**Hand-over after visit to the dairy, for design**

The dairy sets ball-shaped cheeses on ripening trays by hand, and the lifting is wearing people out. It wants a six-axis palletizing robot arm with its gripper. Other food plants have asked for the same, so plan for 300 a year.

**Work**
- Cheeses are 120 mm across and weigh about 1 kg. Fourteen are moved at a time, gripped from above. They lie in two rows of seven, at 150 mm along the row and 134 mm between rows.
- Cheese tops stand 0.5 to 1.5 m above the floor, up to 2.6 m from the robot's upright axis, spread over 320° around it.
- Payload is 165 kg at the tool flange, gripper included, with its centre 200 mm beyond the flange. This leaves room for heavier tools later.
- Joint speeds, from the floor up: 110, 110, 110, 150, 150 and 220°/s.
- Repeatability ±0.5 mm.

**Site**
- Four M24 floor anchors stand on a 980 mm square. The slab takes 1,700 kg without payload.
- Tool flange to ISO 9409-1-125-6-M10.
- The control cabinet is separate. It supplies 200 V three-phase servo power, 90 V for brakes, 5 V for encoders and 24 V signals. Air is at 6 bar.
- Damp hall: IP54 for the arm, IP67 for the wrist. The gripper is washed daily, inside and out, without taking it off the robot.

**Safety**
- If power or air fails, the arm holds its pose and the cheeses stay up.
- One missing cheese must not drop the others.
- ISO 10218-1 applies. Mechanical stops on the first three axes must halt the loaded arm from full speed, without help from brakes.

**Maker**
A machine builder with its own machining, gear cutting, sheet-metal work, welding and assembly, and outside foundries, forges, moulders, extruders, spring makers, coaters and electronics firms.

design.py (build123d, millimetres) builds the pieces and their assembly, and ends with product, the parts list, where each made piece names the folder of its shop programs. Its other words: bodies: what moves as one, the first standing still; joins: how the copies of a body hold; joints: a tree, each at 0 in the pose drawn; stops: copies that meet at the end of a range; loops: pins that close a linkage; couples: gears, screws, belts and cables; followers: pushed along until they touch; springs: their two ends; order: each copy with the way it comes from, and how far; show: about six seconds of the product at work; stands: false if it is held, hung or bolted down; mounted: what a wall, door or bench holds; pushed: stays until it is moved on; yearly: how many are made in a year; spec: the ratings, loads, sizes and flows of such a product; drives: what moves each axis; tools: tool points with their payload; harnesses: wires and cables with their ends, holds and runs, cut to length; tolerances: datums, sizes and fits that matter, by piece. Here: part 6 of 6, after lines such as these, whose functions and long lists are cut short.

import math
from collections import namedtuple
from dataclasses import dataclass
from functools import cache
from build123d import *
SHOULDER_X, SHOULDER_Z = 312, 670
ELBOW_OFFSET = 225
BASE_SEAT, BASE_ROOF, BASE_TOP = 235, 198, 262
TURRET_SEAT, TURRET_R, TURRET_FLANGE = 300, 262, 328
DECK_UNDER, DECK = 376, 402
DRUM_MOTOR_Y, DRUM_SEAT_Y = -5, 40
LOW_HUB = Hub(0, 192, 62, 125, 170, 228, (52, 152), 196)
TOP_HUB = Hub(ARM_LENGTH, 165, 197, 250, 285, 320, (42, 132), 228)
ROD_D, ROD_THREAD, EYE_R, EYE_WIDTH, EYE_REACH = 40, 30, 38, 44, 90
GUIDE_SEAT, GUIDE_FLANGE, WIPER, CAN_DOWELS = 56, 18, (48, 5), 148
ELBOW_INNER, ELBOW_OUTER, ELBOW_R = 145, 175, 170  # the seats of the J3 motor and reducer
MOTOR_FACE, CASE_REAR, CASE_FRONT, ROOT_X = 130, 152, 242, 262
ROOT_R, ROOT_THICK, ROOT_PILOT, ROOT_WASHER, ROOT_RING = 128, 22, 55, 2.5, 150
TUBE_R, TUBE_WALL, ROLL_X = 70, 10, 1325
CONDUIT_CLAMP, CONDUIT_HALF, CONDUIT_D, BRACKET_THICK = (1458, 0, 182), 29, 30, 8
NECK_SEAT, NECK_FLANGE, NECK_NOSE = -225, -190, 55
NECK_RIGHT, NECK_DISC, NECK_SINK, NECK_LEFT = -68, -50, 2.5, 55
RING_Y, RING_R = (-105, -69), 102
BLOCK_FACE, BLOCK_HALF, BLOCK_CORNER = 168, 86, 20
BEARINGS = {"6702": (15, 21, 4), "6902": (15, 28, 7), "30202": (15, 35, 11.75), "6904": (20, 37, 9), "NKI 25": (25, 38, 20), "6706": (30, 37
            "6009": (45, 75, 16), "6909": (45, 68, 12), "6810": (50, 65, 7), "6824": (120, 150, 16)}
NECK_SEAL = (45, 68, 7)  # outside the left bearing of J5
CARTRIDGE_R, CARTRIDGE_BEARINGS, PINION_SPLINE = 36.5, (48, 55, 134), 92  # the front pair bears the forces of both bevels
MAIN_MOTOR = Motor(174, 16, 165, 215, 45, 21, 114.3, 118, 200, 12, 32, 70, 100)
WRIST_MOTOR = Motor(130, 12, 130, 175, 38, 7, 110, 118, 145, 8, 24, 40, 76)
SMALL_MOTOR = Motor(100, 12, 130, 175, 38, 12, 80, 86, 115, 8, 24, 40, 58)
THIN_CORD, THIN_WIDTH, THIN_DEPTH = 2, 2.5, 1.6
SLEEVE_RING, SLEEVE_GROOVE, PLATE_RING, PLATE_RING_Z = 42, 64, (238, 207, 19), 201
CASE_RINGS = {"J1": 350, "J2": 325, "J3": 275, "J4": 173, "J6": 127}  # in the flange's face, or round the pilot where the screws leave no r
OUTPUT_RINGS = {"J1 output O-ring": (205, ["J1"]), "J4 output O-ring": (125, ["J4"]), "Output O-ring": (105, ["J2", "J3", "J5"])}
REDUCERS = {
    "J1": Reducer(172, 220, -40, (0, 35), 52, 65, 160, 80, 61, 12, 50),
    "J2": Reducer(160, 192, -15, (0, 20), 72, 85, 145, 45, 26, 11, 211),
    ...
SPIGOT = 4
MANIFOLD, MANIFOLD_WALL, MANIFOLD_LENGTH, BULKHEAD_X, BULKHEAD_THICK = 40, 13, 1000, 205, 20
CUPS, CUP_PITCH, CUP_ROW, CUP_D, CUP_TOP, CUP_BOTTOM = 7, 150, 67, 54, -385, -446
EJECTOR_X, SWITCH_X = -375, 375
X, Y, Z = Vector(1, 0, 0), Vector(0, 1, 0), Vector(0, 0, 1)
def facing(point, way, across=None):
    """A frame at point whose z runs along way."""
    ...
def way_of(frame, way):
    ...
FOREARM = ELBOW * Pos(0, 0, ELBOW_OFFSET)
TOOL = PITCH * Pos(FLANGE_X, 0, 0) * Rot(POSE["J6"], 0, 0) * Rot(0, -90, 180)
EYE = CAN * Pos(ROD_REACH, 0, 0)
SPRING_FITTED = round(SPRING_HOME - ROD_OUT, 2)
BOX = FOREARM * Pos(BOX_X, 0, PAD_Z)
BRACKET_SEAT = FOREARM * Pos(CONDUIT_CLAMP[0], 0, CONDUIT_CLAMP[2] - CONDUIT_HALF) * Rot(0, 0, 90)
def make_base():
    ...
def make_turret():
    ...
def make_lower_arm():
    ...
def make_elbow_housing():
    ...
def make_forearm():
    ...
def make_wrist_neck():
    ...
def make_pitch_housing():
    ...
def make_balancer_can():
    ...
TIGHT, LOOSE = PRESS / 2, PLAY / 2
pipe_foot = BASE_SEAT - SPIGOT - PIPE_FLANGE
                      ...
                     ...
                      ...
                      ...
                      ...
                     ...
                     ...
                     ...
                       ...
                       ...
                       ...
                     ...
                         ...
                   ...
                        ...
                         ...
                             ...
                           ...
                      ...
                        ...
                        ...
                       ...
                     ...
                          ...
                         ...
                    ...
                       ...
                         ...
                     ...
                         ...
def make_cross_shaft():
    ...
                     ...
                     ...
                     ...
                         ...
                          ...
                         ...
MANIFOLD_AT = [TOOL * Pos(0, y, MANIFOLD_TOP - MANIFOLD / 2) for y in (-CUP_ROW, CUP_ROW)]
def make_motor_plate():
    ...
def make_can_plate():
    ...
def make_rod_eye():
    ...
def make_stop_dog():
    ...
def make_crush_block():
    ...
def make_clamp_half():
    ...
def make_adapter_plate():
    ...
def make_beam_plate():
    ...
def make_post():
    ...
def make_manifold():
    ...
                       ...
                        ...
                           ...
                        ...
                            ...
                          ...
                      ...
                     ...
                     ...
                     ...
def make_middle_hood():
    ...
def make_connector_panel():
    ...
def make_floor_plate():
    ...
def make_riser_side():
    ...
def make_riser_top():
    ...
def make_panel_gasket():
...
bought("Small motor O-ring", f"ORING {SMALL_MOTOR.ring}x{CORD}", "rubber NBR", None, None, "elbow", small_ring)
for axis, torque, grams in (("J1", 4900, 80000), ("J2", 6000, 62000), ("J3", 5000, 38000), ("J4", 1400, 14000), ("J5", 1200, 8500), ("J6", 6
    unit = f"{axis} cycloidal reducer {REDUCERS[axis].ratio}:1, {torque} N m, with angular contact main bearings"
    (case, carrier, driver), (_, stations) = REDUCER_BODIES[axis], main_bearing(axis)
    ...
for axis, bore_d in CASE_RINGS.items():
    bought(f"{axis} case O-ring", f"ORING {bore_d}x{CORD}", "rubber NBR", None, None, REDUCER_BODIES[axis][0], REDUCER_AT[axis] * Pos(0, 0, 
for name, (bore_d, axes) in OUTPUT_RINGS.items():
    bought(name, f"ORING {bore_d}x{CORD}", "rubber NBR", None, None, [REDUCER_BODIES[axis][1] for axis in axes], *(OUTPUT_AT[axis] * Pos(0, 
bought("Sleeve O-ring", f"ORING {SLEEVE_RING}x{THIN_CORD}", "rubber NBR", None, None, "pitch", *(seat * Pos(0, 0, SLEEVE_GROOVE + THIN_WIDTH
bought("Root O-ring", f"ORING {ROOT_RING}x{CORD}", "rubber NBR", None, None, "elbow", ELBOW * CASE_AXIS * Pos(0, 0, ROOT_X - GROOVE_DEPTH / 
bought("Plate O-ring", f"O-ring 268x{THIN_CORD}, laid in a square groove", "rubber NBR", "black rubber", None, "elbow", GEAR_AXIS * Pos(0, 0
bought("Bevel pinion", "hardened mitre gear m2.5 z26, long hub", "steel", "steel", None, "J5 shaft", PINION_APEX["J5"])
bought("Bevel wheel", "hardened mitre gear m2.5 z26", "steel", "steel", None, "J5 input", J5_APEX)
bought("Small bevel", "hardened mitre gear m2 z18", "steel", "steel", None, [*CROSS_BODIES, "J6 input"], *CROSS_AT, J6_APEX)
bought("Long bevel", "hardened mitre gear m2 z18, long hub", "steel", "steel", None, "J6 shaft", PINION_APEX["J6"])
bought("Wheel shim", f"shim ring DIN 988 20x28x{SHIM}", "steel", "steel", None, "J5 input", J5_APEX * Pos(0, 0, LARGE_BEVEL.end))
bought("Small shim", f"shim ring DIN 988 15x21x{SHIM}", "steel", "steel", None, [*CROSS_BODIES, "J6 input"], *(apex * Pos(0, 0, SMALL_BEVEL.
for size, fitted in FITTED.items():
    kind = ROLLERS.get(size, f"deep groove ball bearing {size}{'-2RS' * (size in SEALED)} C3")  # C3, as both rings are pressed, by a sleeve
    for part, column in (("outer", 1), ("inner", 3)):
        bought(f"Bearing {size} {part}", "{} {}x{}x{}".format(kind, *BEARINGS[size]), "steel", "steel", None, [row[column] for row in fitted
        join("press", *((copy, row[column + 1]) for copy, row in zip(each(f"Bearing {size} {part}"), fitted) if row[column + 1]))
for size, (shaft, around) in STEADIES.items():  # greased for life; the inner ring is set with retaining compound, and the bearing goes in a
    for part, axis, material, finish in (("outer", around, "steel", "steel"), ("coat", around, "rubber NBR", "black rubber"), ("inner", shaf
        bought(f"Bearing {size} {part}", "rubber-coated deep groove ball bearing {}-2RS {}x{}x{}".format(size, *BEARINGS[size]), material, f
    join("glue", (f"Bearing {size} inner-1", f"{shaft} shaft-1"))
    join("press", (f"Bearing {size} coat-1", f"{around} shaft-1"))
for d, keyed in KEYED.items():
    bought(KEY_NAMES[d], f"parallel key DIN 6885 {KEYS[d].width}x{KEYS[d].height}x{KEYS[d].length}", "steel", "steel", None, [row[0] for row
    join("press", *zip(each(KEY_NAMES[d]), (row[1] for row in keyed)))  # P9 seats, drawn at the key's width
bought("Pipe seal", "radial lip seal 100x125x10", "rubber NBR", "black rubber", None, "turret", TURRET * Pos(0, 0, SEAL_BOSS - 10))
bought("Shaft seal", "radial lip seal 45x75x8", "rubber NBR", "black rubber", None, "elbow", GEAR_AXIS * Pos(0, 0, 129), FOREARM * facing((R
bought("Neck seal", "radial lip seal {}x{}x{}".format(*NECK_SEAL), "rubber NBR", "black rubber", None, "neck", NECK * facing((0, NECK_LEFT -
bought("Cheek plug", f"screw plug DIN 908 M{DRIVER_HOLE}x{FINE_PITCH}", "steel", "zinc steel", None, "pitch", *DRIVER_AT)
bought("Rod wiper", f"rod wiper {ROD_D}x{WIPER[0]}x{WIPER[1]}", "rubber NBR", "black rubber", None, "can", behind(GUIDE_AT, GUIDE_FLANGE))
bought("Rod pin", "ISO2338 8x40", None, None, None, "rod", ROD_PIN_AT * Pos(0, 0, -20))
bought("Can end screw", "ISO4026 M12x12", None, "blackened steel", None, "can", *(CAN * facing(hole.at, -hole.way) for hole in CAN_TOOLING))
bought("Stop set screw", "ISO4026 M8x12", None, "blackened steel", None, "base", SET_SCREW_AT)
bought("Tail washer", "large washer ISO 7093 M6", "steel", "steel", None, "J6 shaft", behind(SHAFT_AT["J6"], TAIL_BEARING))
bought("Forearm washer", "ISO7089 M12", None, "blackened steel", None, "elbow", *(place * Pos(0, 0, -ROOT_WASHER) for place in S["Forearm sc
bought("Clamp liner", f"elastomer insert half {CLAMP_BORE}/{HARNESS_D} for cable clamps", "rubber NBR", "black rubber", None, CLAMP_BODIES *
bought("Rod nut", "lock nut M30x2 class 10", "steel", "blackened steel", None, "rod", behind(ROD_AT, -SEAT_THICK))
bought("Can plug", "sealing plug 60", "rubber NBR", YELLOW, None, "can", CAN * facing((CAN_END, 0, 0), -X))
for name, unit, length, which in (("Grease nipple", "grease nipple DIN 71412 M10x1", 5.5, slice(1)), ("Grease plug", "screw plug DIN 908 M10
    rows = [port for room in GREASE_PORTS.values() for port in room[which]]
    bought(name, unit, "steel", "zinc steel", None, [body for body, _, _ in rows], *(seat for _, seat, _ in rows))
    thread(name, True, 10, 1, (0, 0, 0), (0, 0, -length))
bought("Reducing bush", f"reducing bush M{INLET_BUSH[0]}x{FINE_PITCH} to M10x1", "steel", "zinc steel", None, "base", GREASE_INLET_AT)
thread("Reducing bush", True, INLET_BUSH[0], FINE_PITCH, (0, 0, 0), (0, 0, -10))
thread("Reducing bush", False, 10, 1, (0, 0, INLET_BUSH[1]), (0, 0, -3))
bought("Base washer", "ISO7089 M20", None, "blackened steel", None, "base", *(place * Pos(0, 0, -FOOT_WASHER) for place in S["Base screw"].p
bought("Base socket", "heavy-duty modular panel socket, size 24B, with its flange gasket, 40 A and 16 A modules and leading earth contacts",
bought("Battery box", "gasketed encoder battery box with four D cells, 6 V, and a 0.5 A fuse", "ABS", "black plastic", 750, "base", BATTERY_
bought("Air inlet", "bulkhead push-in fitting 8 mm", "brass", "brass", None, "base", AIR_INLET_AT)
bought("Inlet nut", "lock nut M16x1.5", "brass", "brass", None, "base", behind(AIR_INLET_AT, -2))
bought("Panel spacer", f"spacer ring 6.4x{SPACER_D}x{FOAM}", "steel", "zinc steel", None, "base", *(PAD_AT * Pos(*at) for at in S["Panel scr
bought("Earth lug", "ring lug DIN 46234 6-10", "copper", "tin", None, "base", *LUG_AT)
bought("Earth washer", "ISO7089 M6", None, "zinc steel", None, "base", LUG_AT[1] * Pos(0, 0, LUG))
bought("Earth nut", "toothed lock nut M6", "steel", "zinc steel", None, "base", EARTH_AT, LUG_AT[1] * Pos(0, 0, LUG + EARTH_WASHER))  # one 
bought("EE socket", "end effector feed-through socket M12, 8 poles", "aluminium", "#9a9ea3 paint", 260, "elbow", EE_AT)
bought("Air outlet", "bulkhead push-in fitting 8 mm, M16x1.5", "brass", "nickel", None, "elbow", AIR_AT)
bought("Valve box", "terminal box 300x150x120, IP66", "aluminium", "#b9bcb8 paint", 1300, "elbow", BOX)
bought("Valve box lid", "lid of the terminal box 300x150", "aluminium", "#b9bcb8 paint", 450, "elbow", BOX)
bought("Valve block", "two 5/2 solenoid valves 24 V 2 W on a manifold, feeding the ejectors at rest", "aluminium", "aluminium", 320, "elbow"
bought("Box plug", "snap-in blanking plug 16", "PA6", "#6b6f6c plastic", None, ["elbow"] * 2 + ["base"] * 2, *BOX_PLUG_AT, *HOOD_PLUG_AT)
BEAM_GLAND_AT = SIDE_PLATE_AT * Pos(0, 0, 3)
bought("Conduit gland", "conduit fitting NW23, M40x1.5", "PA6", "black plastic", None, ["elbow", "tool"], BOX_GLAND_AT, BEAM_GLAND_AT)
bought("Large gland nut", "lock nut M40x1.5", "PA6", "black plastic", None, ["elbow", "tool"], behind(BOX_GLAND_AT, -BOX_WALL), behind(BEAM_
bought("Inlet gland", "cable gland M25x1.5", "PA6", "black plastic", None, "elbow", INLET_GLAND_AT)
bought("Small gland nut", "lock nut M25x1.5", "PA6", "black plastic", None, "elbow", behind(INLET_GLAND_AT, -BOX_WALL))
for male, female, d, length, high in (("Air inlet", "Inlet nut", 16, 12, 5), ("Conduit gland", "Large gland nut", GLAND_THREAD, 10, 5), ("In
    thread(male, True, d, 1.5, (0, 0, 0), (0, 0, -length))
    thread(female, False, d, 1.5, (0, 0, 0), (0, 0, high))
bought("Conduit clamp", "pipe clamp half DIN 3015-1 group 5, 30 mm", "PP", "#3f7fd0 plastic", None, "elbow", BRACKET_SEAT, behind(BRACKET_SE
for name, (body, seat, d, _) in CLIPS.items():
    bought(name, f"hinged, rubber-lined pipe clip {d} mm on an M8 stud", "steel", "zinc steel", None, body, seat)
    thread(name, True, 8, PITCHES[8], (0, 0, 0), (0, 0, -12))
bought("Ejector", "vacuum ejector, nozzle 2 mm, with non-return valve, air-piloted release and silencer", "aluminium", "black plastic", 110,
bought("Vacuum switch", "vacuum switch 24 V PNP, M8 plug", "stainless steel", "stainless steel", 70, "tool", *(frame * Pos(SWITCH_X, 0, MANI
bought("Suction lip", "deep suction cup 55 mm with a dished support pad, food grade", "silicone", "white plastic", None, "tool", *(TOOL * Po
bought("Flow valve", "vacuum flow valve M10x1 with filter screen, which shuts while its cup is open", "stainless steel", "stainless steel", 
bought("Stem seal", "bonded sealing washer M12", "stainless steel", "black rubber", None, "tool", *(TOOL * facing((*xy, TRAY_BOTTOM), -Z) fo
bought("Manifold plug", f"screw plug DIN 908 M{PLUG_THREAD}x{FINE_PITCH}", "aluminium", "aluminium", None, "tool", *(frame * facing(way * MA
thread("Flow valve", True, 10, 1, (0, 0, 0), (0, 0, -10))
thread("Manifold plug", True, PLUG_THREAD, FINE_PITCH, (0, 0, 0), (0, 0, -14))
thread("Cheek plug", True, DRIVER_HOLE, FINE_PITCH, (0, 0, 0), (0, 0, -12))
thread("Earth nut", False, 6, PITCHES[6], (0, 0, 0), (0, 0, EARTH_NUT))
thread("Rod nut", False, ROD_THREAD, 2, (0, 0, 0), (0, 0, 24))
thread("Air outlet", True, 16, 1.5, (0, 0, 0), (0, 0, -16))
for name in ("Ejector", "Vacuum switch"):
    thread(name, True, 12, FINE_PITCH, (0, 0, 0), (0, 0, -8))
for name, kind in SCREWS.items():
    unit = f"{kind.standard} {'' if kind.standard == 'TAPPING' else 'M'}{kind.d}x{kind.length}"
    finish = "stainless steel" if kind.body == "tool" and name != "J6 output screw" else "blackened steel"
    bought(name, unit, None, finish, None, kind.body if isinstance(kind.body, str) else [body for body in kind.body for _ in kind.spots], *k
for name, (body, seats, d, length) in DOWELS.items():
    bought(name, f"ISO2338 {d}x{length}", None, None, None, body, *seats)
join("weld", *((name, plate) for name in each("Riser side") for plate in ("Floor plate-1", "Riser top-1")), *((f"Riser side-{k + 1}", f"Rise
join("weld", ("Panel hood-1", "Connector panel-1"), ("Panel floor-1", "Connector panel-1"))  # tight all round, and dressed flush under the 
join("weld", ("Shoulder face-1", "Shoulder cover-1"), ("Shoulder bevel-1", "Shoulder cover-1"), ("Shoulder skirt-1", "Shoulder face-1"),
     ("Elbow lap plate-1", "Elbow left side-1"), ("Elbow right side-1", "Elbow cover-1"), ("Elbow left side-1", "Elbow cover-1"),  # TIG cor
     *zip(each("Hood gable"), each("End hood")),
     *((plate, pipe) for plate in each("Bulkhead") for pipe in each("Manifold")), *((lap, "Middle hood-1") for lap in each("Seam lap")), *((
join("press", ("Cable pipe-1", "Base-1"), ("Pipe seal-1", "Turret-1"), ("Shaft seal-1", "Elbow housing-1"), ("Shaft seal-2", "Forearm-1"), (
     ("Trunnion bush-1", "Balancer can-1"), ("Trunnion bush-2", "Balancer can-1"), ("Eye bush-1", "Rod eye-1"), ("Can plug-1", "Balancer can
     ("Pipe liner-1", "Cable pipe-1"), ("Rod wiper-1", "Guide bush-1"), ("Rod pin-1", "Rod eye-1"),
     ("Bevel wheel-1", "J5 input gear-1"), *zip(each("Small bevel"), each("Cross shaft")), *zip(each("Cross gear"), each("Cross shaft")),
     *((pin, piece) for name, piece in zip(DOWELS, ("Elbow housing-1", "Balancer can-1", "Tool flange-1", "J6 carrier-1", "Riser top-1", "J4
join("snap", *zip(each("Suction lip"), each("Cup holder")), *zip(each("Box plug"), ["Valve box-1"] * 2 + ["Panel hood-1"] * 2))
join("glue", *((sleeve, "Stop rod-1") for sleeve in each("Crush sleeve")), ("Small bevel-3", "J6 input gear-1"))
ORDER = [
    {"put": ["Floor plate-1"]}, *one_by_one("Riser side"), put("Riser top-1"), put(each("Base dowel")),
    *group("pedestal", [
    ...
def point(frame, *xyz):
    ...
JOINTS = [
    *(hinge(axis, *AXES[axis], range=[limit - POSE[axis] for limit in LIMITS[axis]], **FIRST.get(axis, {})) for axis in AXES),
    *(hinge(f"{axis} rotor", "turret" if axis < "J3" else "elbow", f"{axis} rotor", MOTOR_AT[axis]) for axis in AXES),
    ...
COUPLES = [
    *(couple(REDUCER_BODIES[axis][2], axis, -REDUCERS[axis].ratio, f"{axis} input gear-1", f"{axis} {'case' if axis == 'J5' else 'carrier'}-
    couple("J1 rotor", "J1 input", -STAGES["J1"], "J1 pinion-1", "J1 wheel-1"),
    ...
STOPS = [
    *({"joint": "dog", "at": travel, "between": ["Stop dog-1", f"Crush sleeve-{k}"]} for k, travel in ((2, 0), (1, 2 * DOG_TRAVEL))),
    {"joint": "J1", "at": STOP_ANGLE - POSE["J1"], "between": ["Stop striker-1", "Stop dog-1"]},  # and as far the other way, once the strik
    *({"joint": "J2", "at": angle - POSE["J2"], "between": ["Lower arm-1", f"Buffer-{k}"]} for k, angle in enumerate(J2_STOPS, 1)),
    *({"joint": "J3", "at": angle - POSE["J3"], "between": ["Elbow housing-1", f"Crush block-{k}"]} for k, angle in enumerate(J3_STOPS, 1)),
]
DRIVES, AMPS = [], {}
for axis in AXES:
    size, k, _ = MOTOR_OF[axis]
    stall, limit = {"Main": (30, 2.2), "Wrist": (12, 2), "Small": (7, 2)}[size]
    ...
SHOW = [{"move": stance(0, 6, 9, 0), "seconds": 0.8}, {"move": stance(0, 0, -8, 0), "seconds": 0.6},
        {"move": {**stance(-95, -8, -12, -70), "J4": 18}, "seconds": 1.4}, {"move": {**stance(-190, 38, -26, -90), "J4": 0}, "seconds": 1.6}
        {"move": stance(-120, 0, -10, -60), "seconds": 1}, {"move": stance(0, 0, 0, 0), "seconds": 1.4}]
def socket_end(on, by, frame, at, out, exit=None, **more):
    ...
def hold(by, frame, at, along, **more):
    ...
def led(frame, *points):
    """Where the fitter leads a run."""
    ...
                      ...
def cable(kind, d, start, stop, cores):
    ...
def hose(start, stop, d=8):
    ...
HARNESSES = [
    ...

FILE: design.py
    {"name": "Gripper", "after": "Conduit clamp-1",
     "ends": {name: row for k, frame in enumerate(MANIFOLD_AT, 1) for name, row in {
         f"valve{k}": socket_end("Valve block-1", "fitting", VALVE_AT * facing(*VALVE_PORTS[k]), (0, 0, 12), Z), f"ejector{k}": socket_end(f"Ejector-{k}", "fitting", frame, (EJECTOR_X + 34, 0, MANIFOLD / 2 + 22), X),
         f"vent{k}": socket_end("Valve block-1", "fitting", VALVE_AT * facing(*VALVE_PORTS[k + 2]), (0, 0, 12), Z), f"release{k}": socket_end(f"Ejector-{k}", "fitting", frame, (EJECTOR_X + 34, 0, MANIFOLD / 2 + 37), X),
         f"board{k}": {"board": "Valve board-1", "ref": f"J{2 * k + 1}", "fitted_in_place": True, "keyed": "numbered sleeve"}, f"switch{k}": socket_end(f"Vacuum switch-{k}", "M8 3", frame, (SWITCH_X, 0, MANIFOLD / 2 + 44), Z, -X, keyed="numbered sleeve")}.items()},
     "holds": {"box": hold("Conduit gland-1", BOX_GLAND_AT, (0, 0, 14), Z), "clamp": hold("Conduit clamp-1", BRACKET_SEAT, (0, 0, CONDUIT_HALF), Y), "beam": hold("Conduit gland-2", BEAM_GLAND_AT, (0, 0, 14), Z)},
     "runs": [*(run for k, hand in ((1, -1), (2, 1)) for run in (
                  [f"valve{k}", 100, "box"], [f"vent{k}", 105, "box"], [f"board{k}", 240, *led(BOX, (-15, hand * 12, 65), (60, hand * 12, 68)), "box"],
                  ["beam", 520, *led(TOOL, (-8, hand * 10, -130), (-70, hand * 15, -205), (-BULKHEAD_X, hand * 30, -228), (-290, hand * 60, -252)), f"ejector{k}"],
                  ["beam", 510, *led(TOOL, (-8, hand * 4, -130), (-70, hand * 10, -195), (-BULKHEAD_X, hand * 22, -218), (-290, hand * 58, -238)), f"release{k}"],
                  ["beam", 550, *led(TOOL, (8, hand * 10, -130), (70, hand * 15, -205), (BULKHEAD_X, hand * 25, -226), (300, hand * 55, -220)), f"switch{k}"])),
              in_conduit("box", 778, *led(FOREARM, (1000, 0, 118), (1300, 0, 165)), "clamp"),
              in_conduit("clamp", 1950, *led(FOREARM, (1600, -5, 185), (1745, -20, 110)), *led(TOOL, (170, -70, 130), (130, -190, -50), (-30, -330, -210), (-260, -300, -190), (-330, -70, -115), (-230, 130, -105), (-60, 175, -85)), "beam")],
     "cables": [row for k in (1, 2) for row in (hose(f"valve{k}", f"ejector{k}"), hose(f"vent{k}", f"release{k}", 6),
                cable("3x0.25 robot cable", 4.3, f"board{k}", f"switch{k}", [("+24V", 1, 1, "brown", 0.05), ("GND", 2, 3, "blue", 0.05), (f"VAC{k}", 3, 4, "black", 0.01)]))]},
]

if __name__ == "__main__":
    assembly = Compound(children=[
        *copies("Floor plate", make_floor_plate()),  # Floor plate
        *copies("Riser side", make_riser_side()),  # Riser side
        *copies("Riser top", make_riser_top()),  # Riser top
        *copies("Base", make_base()),  # Base
        *copies("Cable pipe", make_cable_pipe()),  # Cable pipe
        *copies("Pipe liner", make_pipe_liner()),  # Pipe liner
        *copies("Stop dog", make_stop_dog()),  # Stop dog
        *copies("Stop rod", make_stop_rod()),  # Stop rod
        *copies("Crush sleeve", make_crush_sleeve()),  # Crush sleeve
        *copies("Buffer", make_buffer()),  # Buffer
        *copies("Crush block", make_crush_block()),  # Crush block
        *copies("Stop striker", make_stop_striker()),  # Stop striker
        *copies("Harness finger", make_harness_finger()),  # Harness finger
        *copies("Switch tab", make_switch_tab()),  # Switch tab
        *copies("Connector panel", make_connector_panel()),  # Connector panel
        *copies("Panel hood", make_panel_hood()),  # Panel hood
        *copies("Panel floor", make_panel_floor()),  # Panel floor
        *copies("Panel gasket", make_panel_gasket()),  # Panel gasket
        *copies("Turret", make_turret()),  # Turret
        *copies("J1 pinion", make_j1_pinion()),  # J1 pinion
        *copies("J1 wheel", make_j1_wheel()),  # J1 wheel
        *copies("Shoulder cover", make_shoulder_cover()),  # Shoulder cover
        *copies("Shoulder face", make_shoulder_face()),  # Shoulder face
        *copies("Shoulder bevel", make_shoulder_bevel()),  # Shoulder bevel
        *copies("Shoulder skirt", make_shoulder_skirt()),  # Shoulder skirt
        *copies("Trunnion pin", make_trunnion_pin()),  # Trunnion pin
        *copies("Lower arm", make_lower_arm()),  # Lower arm
        *copies("Channel cover", make_channel_cover()),  # Channel cover
        *copies("Eye pin", make_eye_pin()),  # Eye pin
        *copies("Balancer can", make_balancer_can()),  # Balancer can
        *copies("Can plate", make_can_plate()),  # Can plate
        *copies("Guide bush", make_guide_bush()),  # Guide bush
        *copies("Trunnion bush", make_trunnion_bush()),  # Trunnion bush
        *copies("Balancer rod", make_balancer_rod()),  # Balancer rod
        *copies("Spring seat", make_spring_seat()),  # Spring seat
        *copies("Rod eye", make_rod_eye()),  # Rod eye
        *copies("Eye bush", make_eye_bush()),  # Eye bush
        *copies("Outer spring", make_outer_spring()),  # Outer spring
        *copies("Middle spring", make_middle_spring()),  # Middle spring
        *copies("Inner spring", make_inner_spring()),  # Inner spring
        *copies("Clamp half", make_clamp_half()),  # Clamp half
        *copies("Elbow housing", make_elbow_housing()),  # Elbow housing
        *copies("Harness shelf", make_harness_shelf()),  # Harness shelf
        *copies("Motor plate", make_motor_plate()),  # Motor plate
        *copies("Bearing retainer", make_bearing_retainer()),  # Bearing retainer
        *copies("Pinion washer", make_pinion_washer()),  # Pinion washer
        *copies("Elbow cover", make_elbow_cover()),  # Elbow cover
        *copies("Elbow right side", make_elbow_right_side()),  # Elbow right side
        *copies("Elbow left side", make_elbow_left_side()),  # Elbow left side
        *copies("Elbow lap plate", make_elbow_lap_plate()),  # Elbow lap plate
        *copies("Forearm", make_forearm()),  # Forearm
        *copies("Conduit bracket", make_conduit_bracket()),  # Conduit bracket
        *copies("Valve board", make_valve_board()),  # Valve board
        *copies("J4 pinion", make_j4_pinion()),  # J4 pinion
        *copies("J4 wheel", make_j4_wheel()),  # J4 wheel
        *copies("J4 shaft", make_j4_shaft()),  # J4 shaft
        *copies("J5 pinion", make_j5_pinion()),  # J5 pinion
        *copies("J5 wheel", make_j5_wheel()),  # J5 wheel
        *copies("J5 shaft", make_j5_shaft()),  # J5 shaft
        *copies("J6 pinion", make_j6_pinion()),  # J6 pinion
        *copies("J6 wheel", make_j6_wheel()),  # J6 wheel
        *copies("J6 shaft", make_j6_shaft()),  # J6 shaft
        *copies("Wrist neck", make_wrist_neck()),  # Wrist neck
        *copies("Pinion cartridge", make_pinion_cartridge()),  # Pinion cartridge
        *copies("Cartridge shim", make_cartridge_shim()),  # Cartridge shim
        *copies("Neck plate", make_neck_plate()),  # Neck plate
        *copies("Bearing spacer", make_bearing_spacer()),  # Bearing spacer
        *copies("Pitch housing", make_pitch_housing()),  # Pitch housing
        *copies("Cross sleeve", make_cross_sleeve()),  # Cross sleeve
        *copies("Cross shaft", make_cross_shaft()),  # Cross shaft
        *copies("Cross gear", make_cross_gear()),  # Cross gear
        *copies("Wrist gasket", make_wrist_gasket()),  # Wrist gasket
        *copies("Wrist cover", make_wrist_cover()),  # Wrist cover
        *copies("Cap gasket", make_cap_gasket()),  # Cap gasket
        *copies("Wrist cap", make_wrist_cap()),  # Wrist cap
        *copies("Tool flange", make_tool_flange()),  # Tool flange
        *copies("Adapter plate", make_adapter_plate()),  # Adapter plate
        *copies("Post", make_post()),  # Post
        *copies("Gland side plate", make_gland_side_plate()),  # Gland side plate
        *copies("Beam plate", make_beam_plate()),  # Beam plate
        *copies("Bulkhead", make_bulkhead()),  # Bulkhead
        *copies("Manifold", make_manifold()),  # Manifold
        *copies("Beam tray", make_beam_tray()),  # Beam tray
        *copies("Tray end", make_tray_end()),  # Tray end
        *copies("Middle hood", make_middle_hood()),  # Middle hood
        *copies("Seam lap", make_seam_lap()),  # Seam lap
        *copies("Drain spout", make_drain_spout()),  # Drain spout
        *copies("End hood", make_end_hood()),  # End hood
        *copies("Hood gable", make_hood_gable()),  # Hood gable
        *copies("Cup stem", make_cup_stem()),  # Cup stem
        *copies("Cup holder", make_cup_holder()),  # Cup holder
        *copies("Main motor", make_motor(MAIN_MOTOR)),  # Main motor
        *copies("Main rotor", make_rotor(MAIN_MOTOR)),  # Main rotor
        *copies("Main brake", make_brake(MAIN_MOTOR)),  # Main brake
        *copies("Main encoder", make_coder(MAIN_MOTOR)),  # Main encoder
        *copies("Wrist motor", make_motor(WRIST_MOTOR)),  # Wrist motor
        *copies("Wrist rotor", make_rotor(WRIST_MOTOR)),  # Wrist rotor
        *copies("Wrist brake", make_brake(WRIST_MOTOR)),  # Wrist brake
        *copies("Wrist encoder", make_coder(WRIST_MOTOR)),  # Wrist encoder
        *copies("Small motor", make_motor(SMALL_MOTOR)),  # Small motor
        *copies("Small rotor", make_rotor(SMALL_MOTOR)),  # Small rotor
        *copies("Small brake", make_brake(SMALL_MOTOR)),  # Small brake
        *copies("Small encoder", make_coder(SMALL_MOTOR)),  # Small encoder
        *copies("Motor O-ring", make_o_ring(MAIN_MOTOR.ring)),  # Motor O-ring
        *copies("Small motor O-ring", make_o_ring(SMALL_MOTOR.ring)),  # Small motor O-ring
        *copies("J1 case", make_case("J1")),  # J1 case
        *copies("J1 carrier", make_carrier("J1")),  # J1 carrier
        *copies("J1 input gear", make_j1_input()),  # J1 input gear
        *copies("J1 main bearing outer", make_main_ring("J1", True)),  # J1 main bearing outer
        *copies("J1 main bearing inner", make_main_ring("J1", False)),  # J1 main bearing inner
        *copies("J1 lip seal", make_reducer_seal("J1")),  # J1 lip seal
        *copies("J2 case", make_case("J2")),  # J2 case
        *copies("J2 carrier", make_carrier("J2")),  # J2 carrier
        *copies("J2 input gear", make_main_input()),  # J2 input gear
        *copies("J2 main bearing outer", make_main_ring("J2", True)),  # J2 main bearing outer
        *copies("J2 main bearing inner", make_main_ring("J2", False)),  # J2 main bearing inner
        *copies("J2 lip seal", make_reducer_seal("J2")),  # J2 lip seal
        *copies("J3 case", make_case("J3")),  # J3 case
        *copies("J3 carrier", make_carrier("J3")),  # J3 carrier
        *copies("J3 input gear", make_main_input()),  # J3 input gear
        *copies("J3 main bearing outer", make_main_ring("J3", True)),  # J3 main bearing outer
        *copies("J3 main bearing inner", make_main_ring("J3", False)),  # J3 main bearing inner
        *copies("J3 lip seal", make_reducer_seal("J3")),  # J3 lip seal
        *copies("J4 case", make_case("J4")),  # J4 case
        *copies("J4 carrier", make_carrier("J4")),  # J4 carrier
        *copies("J4 input gear", make_j4_input()),  # J4 input gear
        *copies("J4 main bearing outer", make_main_ring("J4", True)),  # J4 main bearing outer
        *copies("J4 main bearing inner", make_main_ring("J4", False)),  # J4 main bearing inner
        *copies("J4 lip seal", make_reducer_seal("J4")),  # J4 lip seal
        *copies("J5 case", make_case("J5")),  # J5 case
        *copies("J5 carrier", make_carrier("J5")),  # J5 carrier
        *copies("J5 input gear", make_j5_input()),  # J5 input gear
        *copies("J5 main bearing outer", make_main_ring("J5", True)),  # J5 main bearing outer
        *copies("J5 main bearing inner", make_main_ring("J5", False)),  # J5 main bearing inner
        *copies("J5 lip seal", make_reducer_seal("J5")),  # J5 lip seal
        *copies("J6 case", make_case("J6")),  # J6 case
        *copies("J6 carrier", make_carrier("J6")),  # J6 carrier
        *copies("J6 input gear", make_j6_input()),  # J6 input gear
        *copies("J6 main bearing outer", make_main_ring("J6", True)),  # J6 main bearing outer
        *copies("J6 main bearing inner", make_main_ring("J6", False)),  # J6 main bearing inner
        *copies("J6 lip seal", make_reducer_seal("J6")),  # J6 lip seal
        *copies("J1 case O-ring", make_o_ring(CASE_RINGS["J1"])),  # J1 case O-ring
        *copies("J2 case O-ring", make_o_ring(CASE_RINGS["J2"])),  # J2 case O-ring
        *copies("J3 case O-ring", make_o_ring(CASE_RINGS["J3"])),  # J3 case O-ring
        *copies("J4 case O-ring", make_o_ring(CASE_RINGS["J4"])),  # J4 case O-ring
        *copies("J6 case O-ring", make_o_ring(CASE_RINGS["J6"])),  # J6 case O-ring
        *copies("J1 output O-ring", make_o_ring(OUTPUT_RINGS["J1 output O-ring"][0])),  # J1 output O-ring
        *copies("J4 output O-ring", make_o_ring(OUTPUT_RINGS["J4 output O-ring"][0])),  # J4 output O-ring
        *copies("Output O-ring", make_o_ring(OUTPUT_RINGS["Output O-ring"][0])),  # Output O-ring
        *copies("Sleeve O-ring", make_o_ring(SLEEVE_RING, THIN_CORD)),  # Sleeve O-ring
        *copies("Root O-ring", make_o_ring(ROOT_RING)),  # Root O-ring
        *copies("Plate O-ring", make_plate_o_ring()),  # Plate O-ring
        *copies("Bevel pinion", make_bevel_pinion()),  # Bevel pinion
        *copies("Bevel wheel", make_bevel_wheel()),  # Bevel wheel
        *copies("Small bevel", make_small_bevel()),  # Small bevel
        *copies("Long bevel", make_long_bevel()),  # Long bevel
        *copies("Wheel shim", make_wheel_shim()),  # Wheel shim
        *copies("Small shim", make_small_shim()),  # Small shim
        *copies("Bearing 6824 outer", make_outer_ring("6824")),  # Bearing 6824 outer
        *copies("Bearing 6824 inner", make_inner_ring("6824")),  # Bearing 6824 inner
        *copies("Bearing 6009 outer", make_outer_ring("6009")),  # Bearing 6009 outer
        *copies("Bearing 6009 inner", make_inner_ring("6009")),  # Bearing 6009 inner
        *copies("Bearing 6006 outer", make_outer_ring("6006")),  # Bearing 6006 outer
        *copies("Bearing 6006 inner", make_inner_ring("6006")),  # Bearing 6006 inner
        *copies("Bearing 6902 outer", make_outer_ring("6902")),  # Bearing 6902 outer
        *copies("Bearing 6902 inner", make_inner_ring("6902")),  # Bearing 6902 inner
        *copies("Bearing 6810 outer", make_outer_ring("6810")),  # Bearing 6810 outer
        *copies("Bearing 6810 inner", make_inner_ring("6810")),  # Bearing 6810 inner
        *copies("Bearing NKI 25 outer", needle_ring(True)),  # Bearing NKI 25 outer
        *copies("Bearing NKI 25 inner", needle_ring(False)),  # Bearing NKI 25 inner
        *copies("Bearing 6904 outer", make_outer_ring("6904")),  # Bearing 6904 outer
        *copies("Bearing 6904 inner", make_inner_ring("6904")),  # Bearing 6904 inner
        *copies("Bearing 6909 outer", make_outer_ring("6909")),  # Bearing 6909 outer
        *copies("Bearing 6909 inner", make_inner_ring("6909")),  # Bearing 6909 inner
        *copies("Bearing 30202 outer", taper_ring(True)),  # Bearing 30202 outer
        *copies("Bearing 30202 inner", taper_ring(False)),  # Bearing 30202 inner
        *copies("Bearing 6706 outer", make_outer_ring("6706")),  # Bearing 6706 outer
        *copies("Bearing 6706 inner", make_inner_ring("6706")),  # Bearing 6706 inner
        *copies("Bearing 6706 coat", make_steady_coat("6706")),  # Bearing 6706 coat
        *copies("Bearing 6702 outer", make_outer_ring("6702")),  # Bearing 6702 outer
        *copies("Bearing 6702 inner", make_inner_ring("6702")),  # Bearing 6702 inner
        *copies("Bearing 6702 coat", make_steady_coat("6702")),  # Bearing 6702 coat
        *copies("Large key", make_key(45)),  # Large key
        *copies("Middle key", make_key(30)),  # Middle key
        *copies("Small key", make_key(15)),  # Small key
        *copies("Pipe seal", make_lip_seal(100, 125, 10)),  # Pipe seal
        *copies("Shaft seal", make_lip_seal(45, 75, 8)),  # Shaft seal
        *copies("Neck seal", make_lip_seal(*NECK_SEAL)),  # Neck seal
        *copies("Cheek plug", make_cheek_plug()),  # Cheek plug
        *copies("Rod wiper", make_lip_seal(ROD_D, *WIPER)),  # Rod wiper
        *copies("Rod pin", make_rod_pin()),  # Rod pin
        *copies("Can end screw", make_can_end_screw()),  # Can end screw
        *copies("Tail washer", make_tail_washer()),  # Tail washer
        *copies("Forearm washer", make_forearm_washer()),  # Forearm washer
        *copies("Clamp liner", make_clamp_liner()),  # Clamp liner
        *copies("Rod nut", make_rod_nut()),  # Rod nut
        *copies("Can plug", make_can_plug()),  # Can plug
        *copies("Grease nipple", make_grease_nipple()),  # Grease nipple
        *copies("Reducing bush", make_reducing_bush()),  # Reducing bush
        *copies("Grease plug", make_grease_plug()),  # Grease plug
        *copies("Base washer", make_base_washer()),  # Base washer
        *copies("Base socket", make_base_socket()),  # Base socket
        *copies("Battery box", make_battery_box()),  # Battery box
        *copies("Air inlet", make_air_inlet()),  # Air inlet
        *copies("Inlet nut", make_inlet_nut()),  # Inlet nut
        *copies("Earth nut", make_earth_nut()),  # Earth nut
        *copies("Earth washer", make_earth_washer()),  # Earth washer
        *copies("Earth lug", make_earth_lug()),  # Earth lug
        *copies("Panel spacer", make_panel_spacer()),  # Panel spacer
        *copies("Stop set screw", make_stop_set_screw()),  # Stop set screw
        *copies("EE socket", make_ee_socket()),  # EE socket
        *copies("Air outlet", make_air_outlet()),  # Air outlet
        *copies("Valve box", make_valve_box()),  # Valve box
        *copies("Valve box lid", make_valve_box_lid()),  # Valve box lid
        *copies("Valve block", make_valve_block()),  # Valve block
        *copies("Box plug", make_box_plug()),  # Box plug
        *copies("Conduit gland", make_conduit_gland()),  # Conduit gland
        *copies("Large gland nut", make_large_gland_nut()),  # Large gland nut
        *copies("Inlet gland", make_inlet_gland()),  # Inlet gland
        *copies("Small gland nut", make_small_gland_nut()),  # Small gland nut
        *copies("Conduit clamp", make_conduit_clamp()),  # Conduit clamp
        *copies("Base clip", make_clip("Base clip")),  # Base clip
        *copies("Turret clip", make_clip("Turret clip")),  # Turret clip
        *copies("Axis clip", make_clip("Axis clip")),  # Axis clip
        *copies("Motor clip", make_clip("Motor clip")),  # Motor clip
        *copies("Elbow clip", make_clip("Elbow clip")),  # Elbow clip
        *copies("Ejector", make_ejector()),  # Ejector
        *copies("Vacuum switch", make_vacuum_switch()),  # Vacuum switch
        *copies("Suction lip", make_suction_lip()),  # Suction lip
        *copies("Flow valve", make_flow_valve()),  # Flow valve
        *copies("Stem seal", make_stem_seal()),  # Stem seal
        *copies("Manifold plug", make_manifold_plug()),  # Manifold plug
        *screws("Base screw"),  # Base screw
        *screws("J1 output screw"),  # J1 output screw
        *screws("J1 case screw"),  # J1 case screw
        *screws("J2 case screw"),  # J2 case screw
        *screws("J2 output screw"),  # J2 output screw
        *screws("J3 case screw"),  # J3 case screw
        *screws("J3 output screw"),  # J3 output screw
        *screws("J4 case screw"),  # J4 case screw
        *screws("J4 output screw"),  # J4 output screw
        *screws("J5 case screw"),  # J5 case screw
        *screws("J5 output screw"),  # J5 output screw
        *screws("J6 case screw"),  # J6 case screw
        *screws("J6 output screw"),  # J6 output screw
        *screws("J1 motor screw"),  # J1 motor screw
        *screws("J2 motor screw"),  # J2 motor screw
        *screws("J3 motor screw"),  # J3 motor screw
        *screws("Wrist motor screw"),  # Wrist motor screw
        *screws("Small motor screw"),  # Small motor screw
        *screws("Input screw"),  # Input screw
        *screws("Short pinion screw"),  # Short pinion screw
        *screws("J4 pinion screw"),  # J4 pinion screw
        *screws("J5 pinion screw"),  # J5 pinion screw
        *screws("Retainer screw"),  # Retainer screw
        *screws("Tail screw"),  # Tail screw
        *screws("Motor plate screw"),  # Motor plate screw
        *screws("Forearm screw"),  # Forearm screw
        *screws("Sleeve screw"),  # Sleeve screw
        *screws("Side cover screw"),  # Side cover screw
        *screws("Wrist cap screw"),  # Wrist cap screw
        *screws("Trunnion screw"),  # Trunnion screw
        *screws("Eye pin screw"),  # Eye pin screw
        *screws("Can screw"),  # Can screw
        *screws("Guide screw"),  # Guide screw

        *screws("Buffer screw"),  # Buffer screw
        *screws("Crush block screw"),  # Crush block screw
        *screws("Finger screw"),  # Finger screw
        *screws("Tab screw"),  # Tab screw
        *screws("Neck plate screw"),  # Neck plate screw
        *screws("Bond screw"),  # Bond screw
        *screws("Channel cover screw"),  # Channel cover screw
        *screws("Shelf screw"),  # Shelf screw
        *screws("Earth screw"),  # Earth screw
        *screws("Clamp screw"),  # Clamp screw
        *screws("Shelf clamp screw"),  # Shelf clamp screw
        *screws("Panel screw"),  # Panel screw
        *screws("Socket screw"),  # Socket screw
        *screws("Battery box screw"),  # Battery box screw
        *screws("Shoulder cover screw"),  # Shoulder cover screw
        *screws("Shoulder cover rear screw"),  # Shoulder cover rear screw
        *screws("Skirt screw"),  # Skirt screw
        *screws("Elbow cover screw"),  # Elbow cover screw
        *screws("Elbow side screw"),  # Elbow side screw
        *screws("EE socket screw"),  # EE socket screw
        *screws("Box screw"),  # Box screw
        *screws("Lid screw"),  # Lid screw
        *screws("Board screw"),  # Board screw
        *screws("Valve screw"),  # Valve screw
        *screws("Bracket screw"),  # Bracket screw
        *screws("Conduit clamp screw"),  # Conduit clamp screw
        *screws("Adapter screw"),  # Adapter screw
        *screws("Post screw"),  # Post screw
        *screws("Post foot screw"),  # Post foot screw
        *screws("Beam screw"),  # Beam screw
        *screws("Side plate screw"),  # Side plate screw
        *screws("Hood screw"),  # Hood screw
        *screws("Tray end screw"),  # Tray end screw
        *dowels("Motor plate dowel"),  # Motor plate dowel
        *dowels("Can dowel"),  # Can dowel
        *dowels("Flange dowel"),  # Flange dowel
        *dowels("Carrier dowel"),  # Carrier dowel
        *dowels("Base dowel"),  # Base dowel
        *dowels("Neck dowel"),  # Neck dowel
    ])


def fits(*rows):
    return {"general": "ISO 2768-mK", "features": [{"at": list(at), "d": round(2 * radius, 3), "size": size} for at, radius, size in rows]}


TOLERANCES = {  # the large press seats, and the pilots that centre the reducers and the forearm
    "Base": fits(((0, 0, BASE_SEAT - SPIGOT), REDUCERS["J1"].spigot, "H7")),
    "Cable pipe": fits(((0, 0, pipe_foot + 4), REDUCERS["J1"].spigot + TIGHT, "h7")),
    "Pinion cartridge": fits(((0, 0, 190), CARTRIDGE_R + TIGHT, "h7")),
    "Turret": fits(((0, 0, TURRET_SEAT + 20), REDUCERS["J1"].r, "H7"), ((0, 0, DECK_UNDER + 8), BEARINGS["6824"][1] / 2, "H7"), ((SHOULDER_X, DRUM_SEAT_Y - 8, SHOULDER_Z), REDUCERS["J2"].r, "H7")),
    "Lower arm": fits(*(((0, hub.seat + 2, hub.z), REDUCERS[axis].spigot, "H8") for hub, axis in ((LOW_HUB, "J2"), (TOP_HUB, "J3")))),
    "Elbow housing": fits(((0, ELBOW_OUTER - 4, 0), REDUCERS["J3"].r, "H7"), ((ROOT_X + 3, 0, ELBOW_OFFSET), ROOT_PILOT - LOOSE, "h8")),
    "Forearm": fits(((ROOT_X + 6, 0, 0), ROOT_PILOT, "H8"), ((ROLL_X - 6, 0, 0), REDUCERS["J4"].r, "H8")),
    "Wrist neck": fits(((NECK_SEAT + 5, 0, 0), REDUCERS["J4"].spigot, "H8"), ((0, NECK_RIGHT + 10, 0), REDUCERS["J5"].spigot, "H8"), ((-190, 0, 0), CARTRIDGE_R, "H8")),
    "Pitch housing": fits(((0, RING_Y[0] + 10, 0), REDUCERS["J5"].r, "H8"), ((BLOCK_FACE - 7, 0, 0), REDUCERS["J6"].r, "H8")),
}

BODIES = {"base": []}
for name, standing in AT.items():
    for copy, (body, _) in zip(each(name), standing):
        BODIES.setdefault(body, []).append(copy)

product = {
    "name": "Six-axis industrial robot arm with a vacuum beam gripper",
    "yearly": 300,
    "pieces": PIECES,
    "bodies": BODIES,
    "joins": JOINS,
    "joints": JOINTS,
    "couples": COUPLES,
    "stops": STOPS,
    "followers": [{"joint": "dog", "between": ["Stop dog-1", "Stop striker-1"], "pushed": True}],
    "loops": [{"between": ["rod", "arm"], "at": point(EYE, 0, 0, 0), "axis": numbers(way_of(EYE, Y))}],
    "springs": [{"copy": f"{name}-1", "from": ["rod", point(place, 0, 0, 0)], "to": ["can", point(place, 0, 0, SPRING_FITTED)]} for name, place in SPRING_AT.items()],
    "drives": DRIVES,
    "tools": [{"on": "Tool flange-1", "at": point(TOOL, 0, 0, 0), "payload_kg": 165}],  # the gripper is part of it
    "harnesses": HARNESSES,
    "order": ORDER,
    "tolerances": TOLERANCES,
    "show": SHOW,
    "stands": False,
    "mounted": ["Floor plate-1"],
    "spec": {"grams": 1170000 + 283000 + 41000,  # the arm, with the riser and the gripper as estimated
             "volts": 200, "watts": 3000, "ip": 54, "mates": [["Tool flange-1", "PCD 125"]],  # the power is the mean of a working cycle
             "flows": [{"of": "air", "bar": 0.6, "in": point(TOOL, 0, y, CUP_BOTTOM - 4), "out": point(frame, EJECTOR_X - 66, 0, MANIFOLD / 2 + 22), "bore": 3.5}  # 0.6 bar of vacuum, from a cup to its row's ejector
                       for y, frame in zip((-CUP_ROW, CUP_ROW), MANIFOLD_AT)]},
}
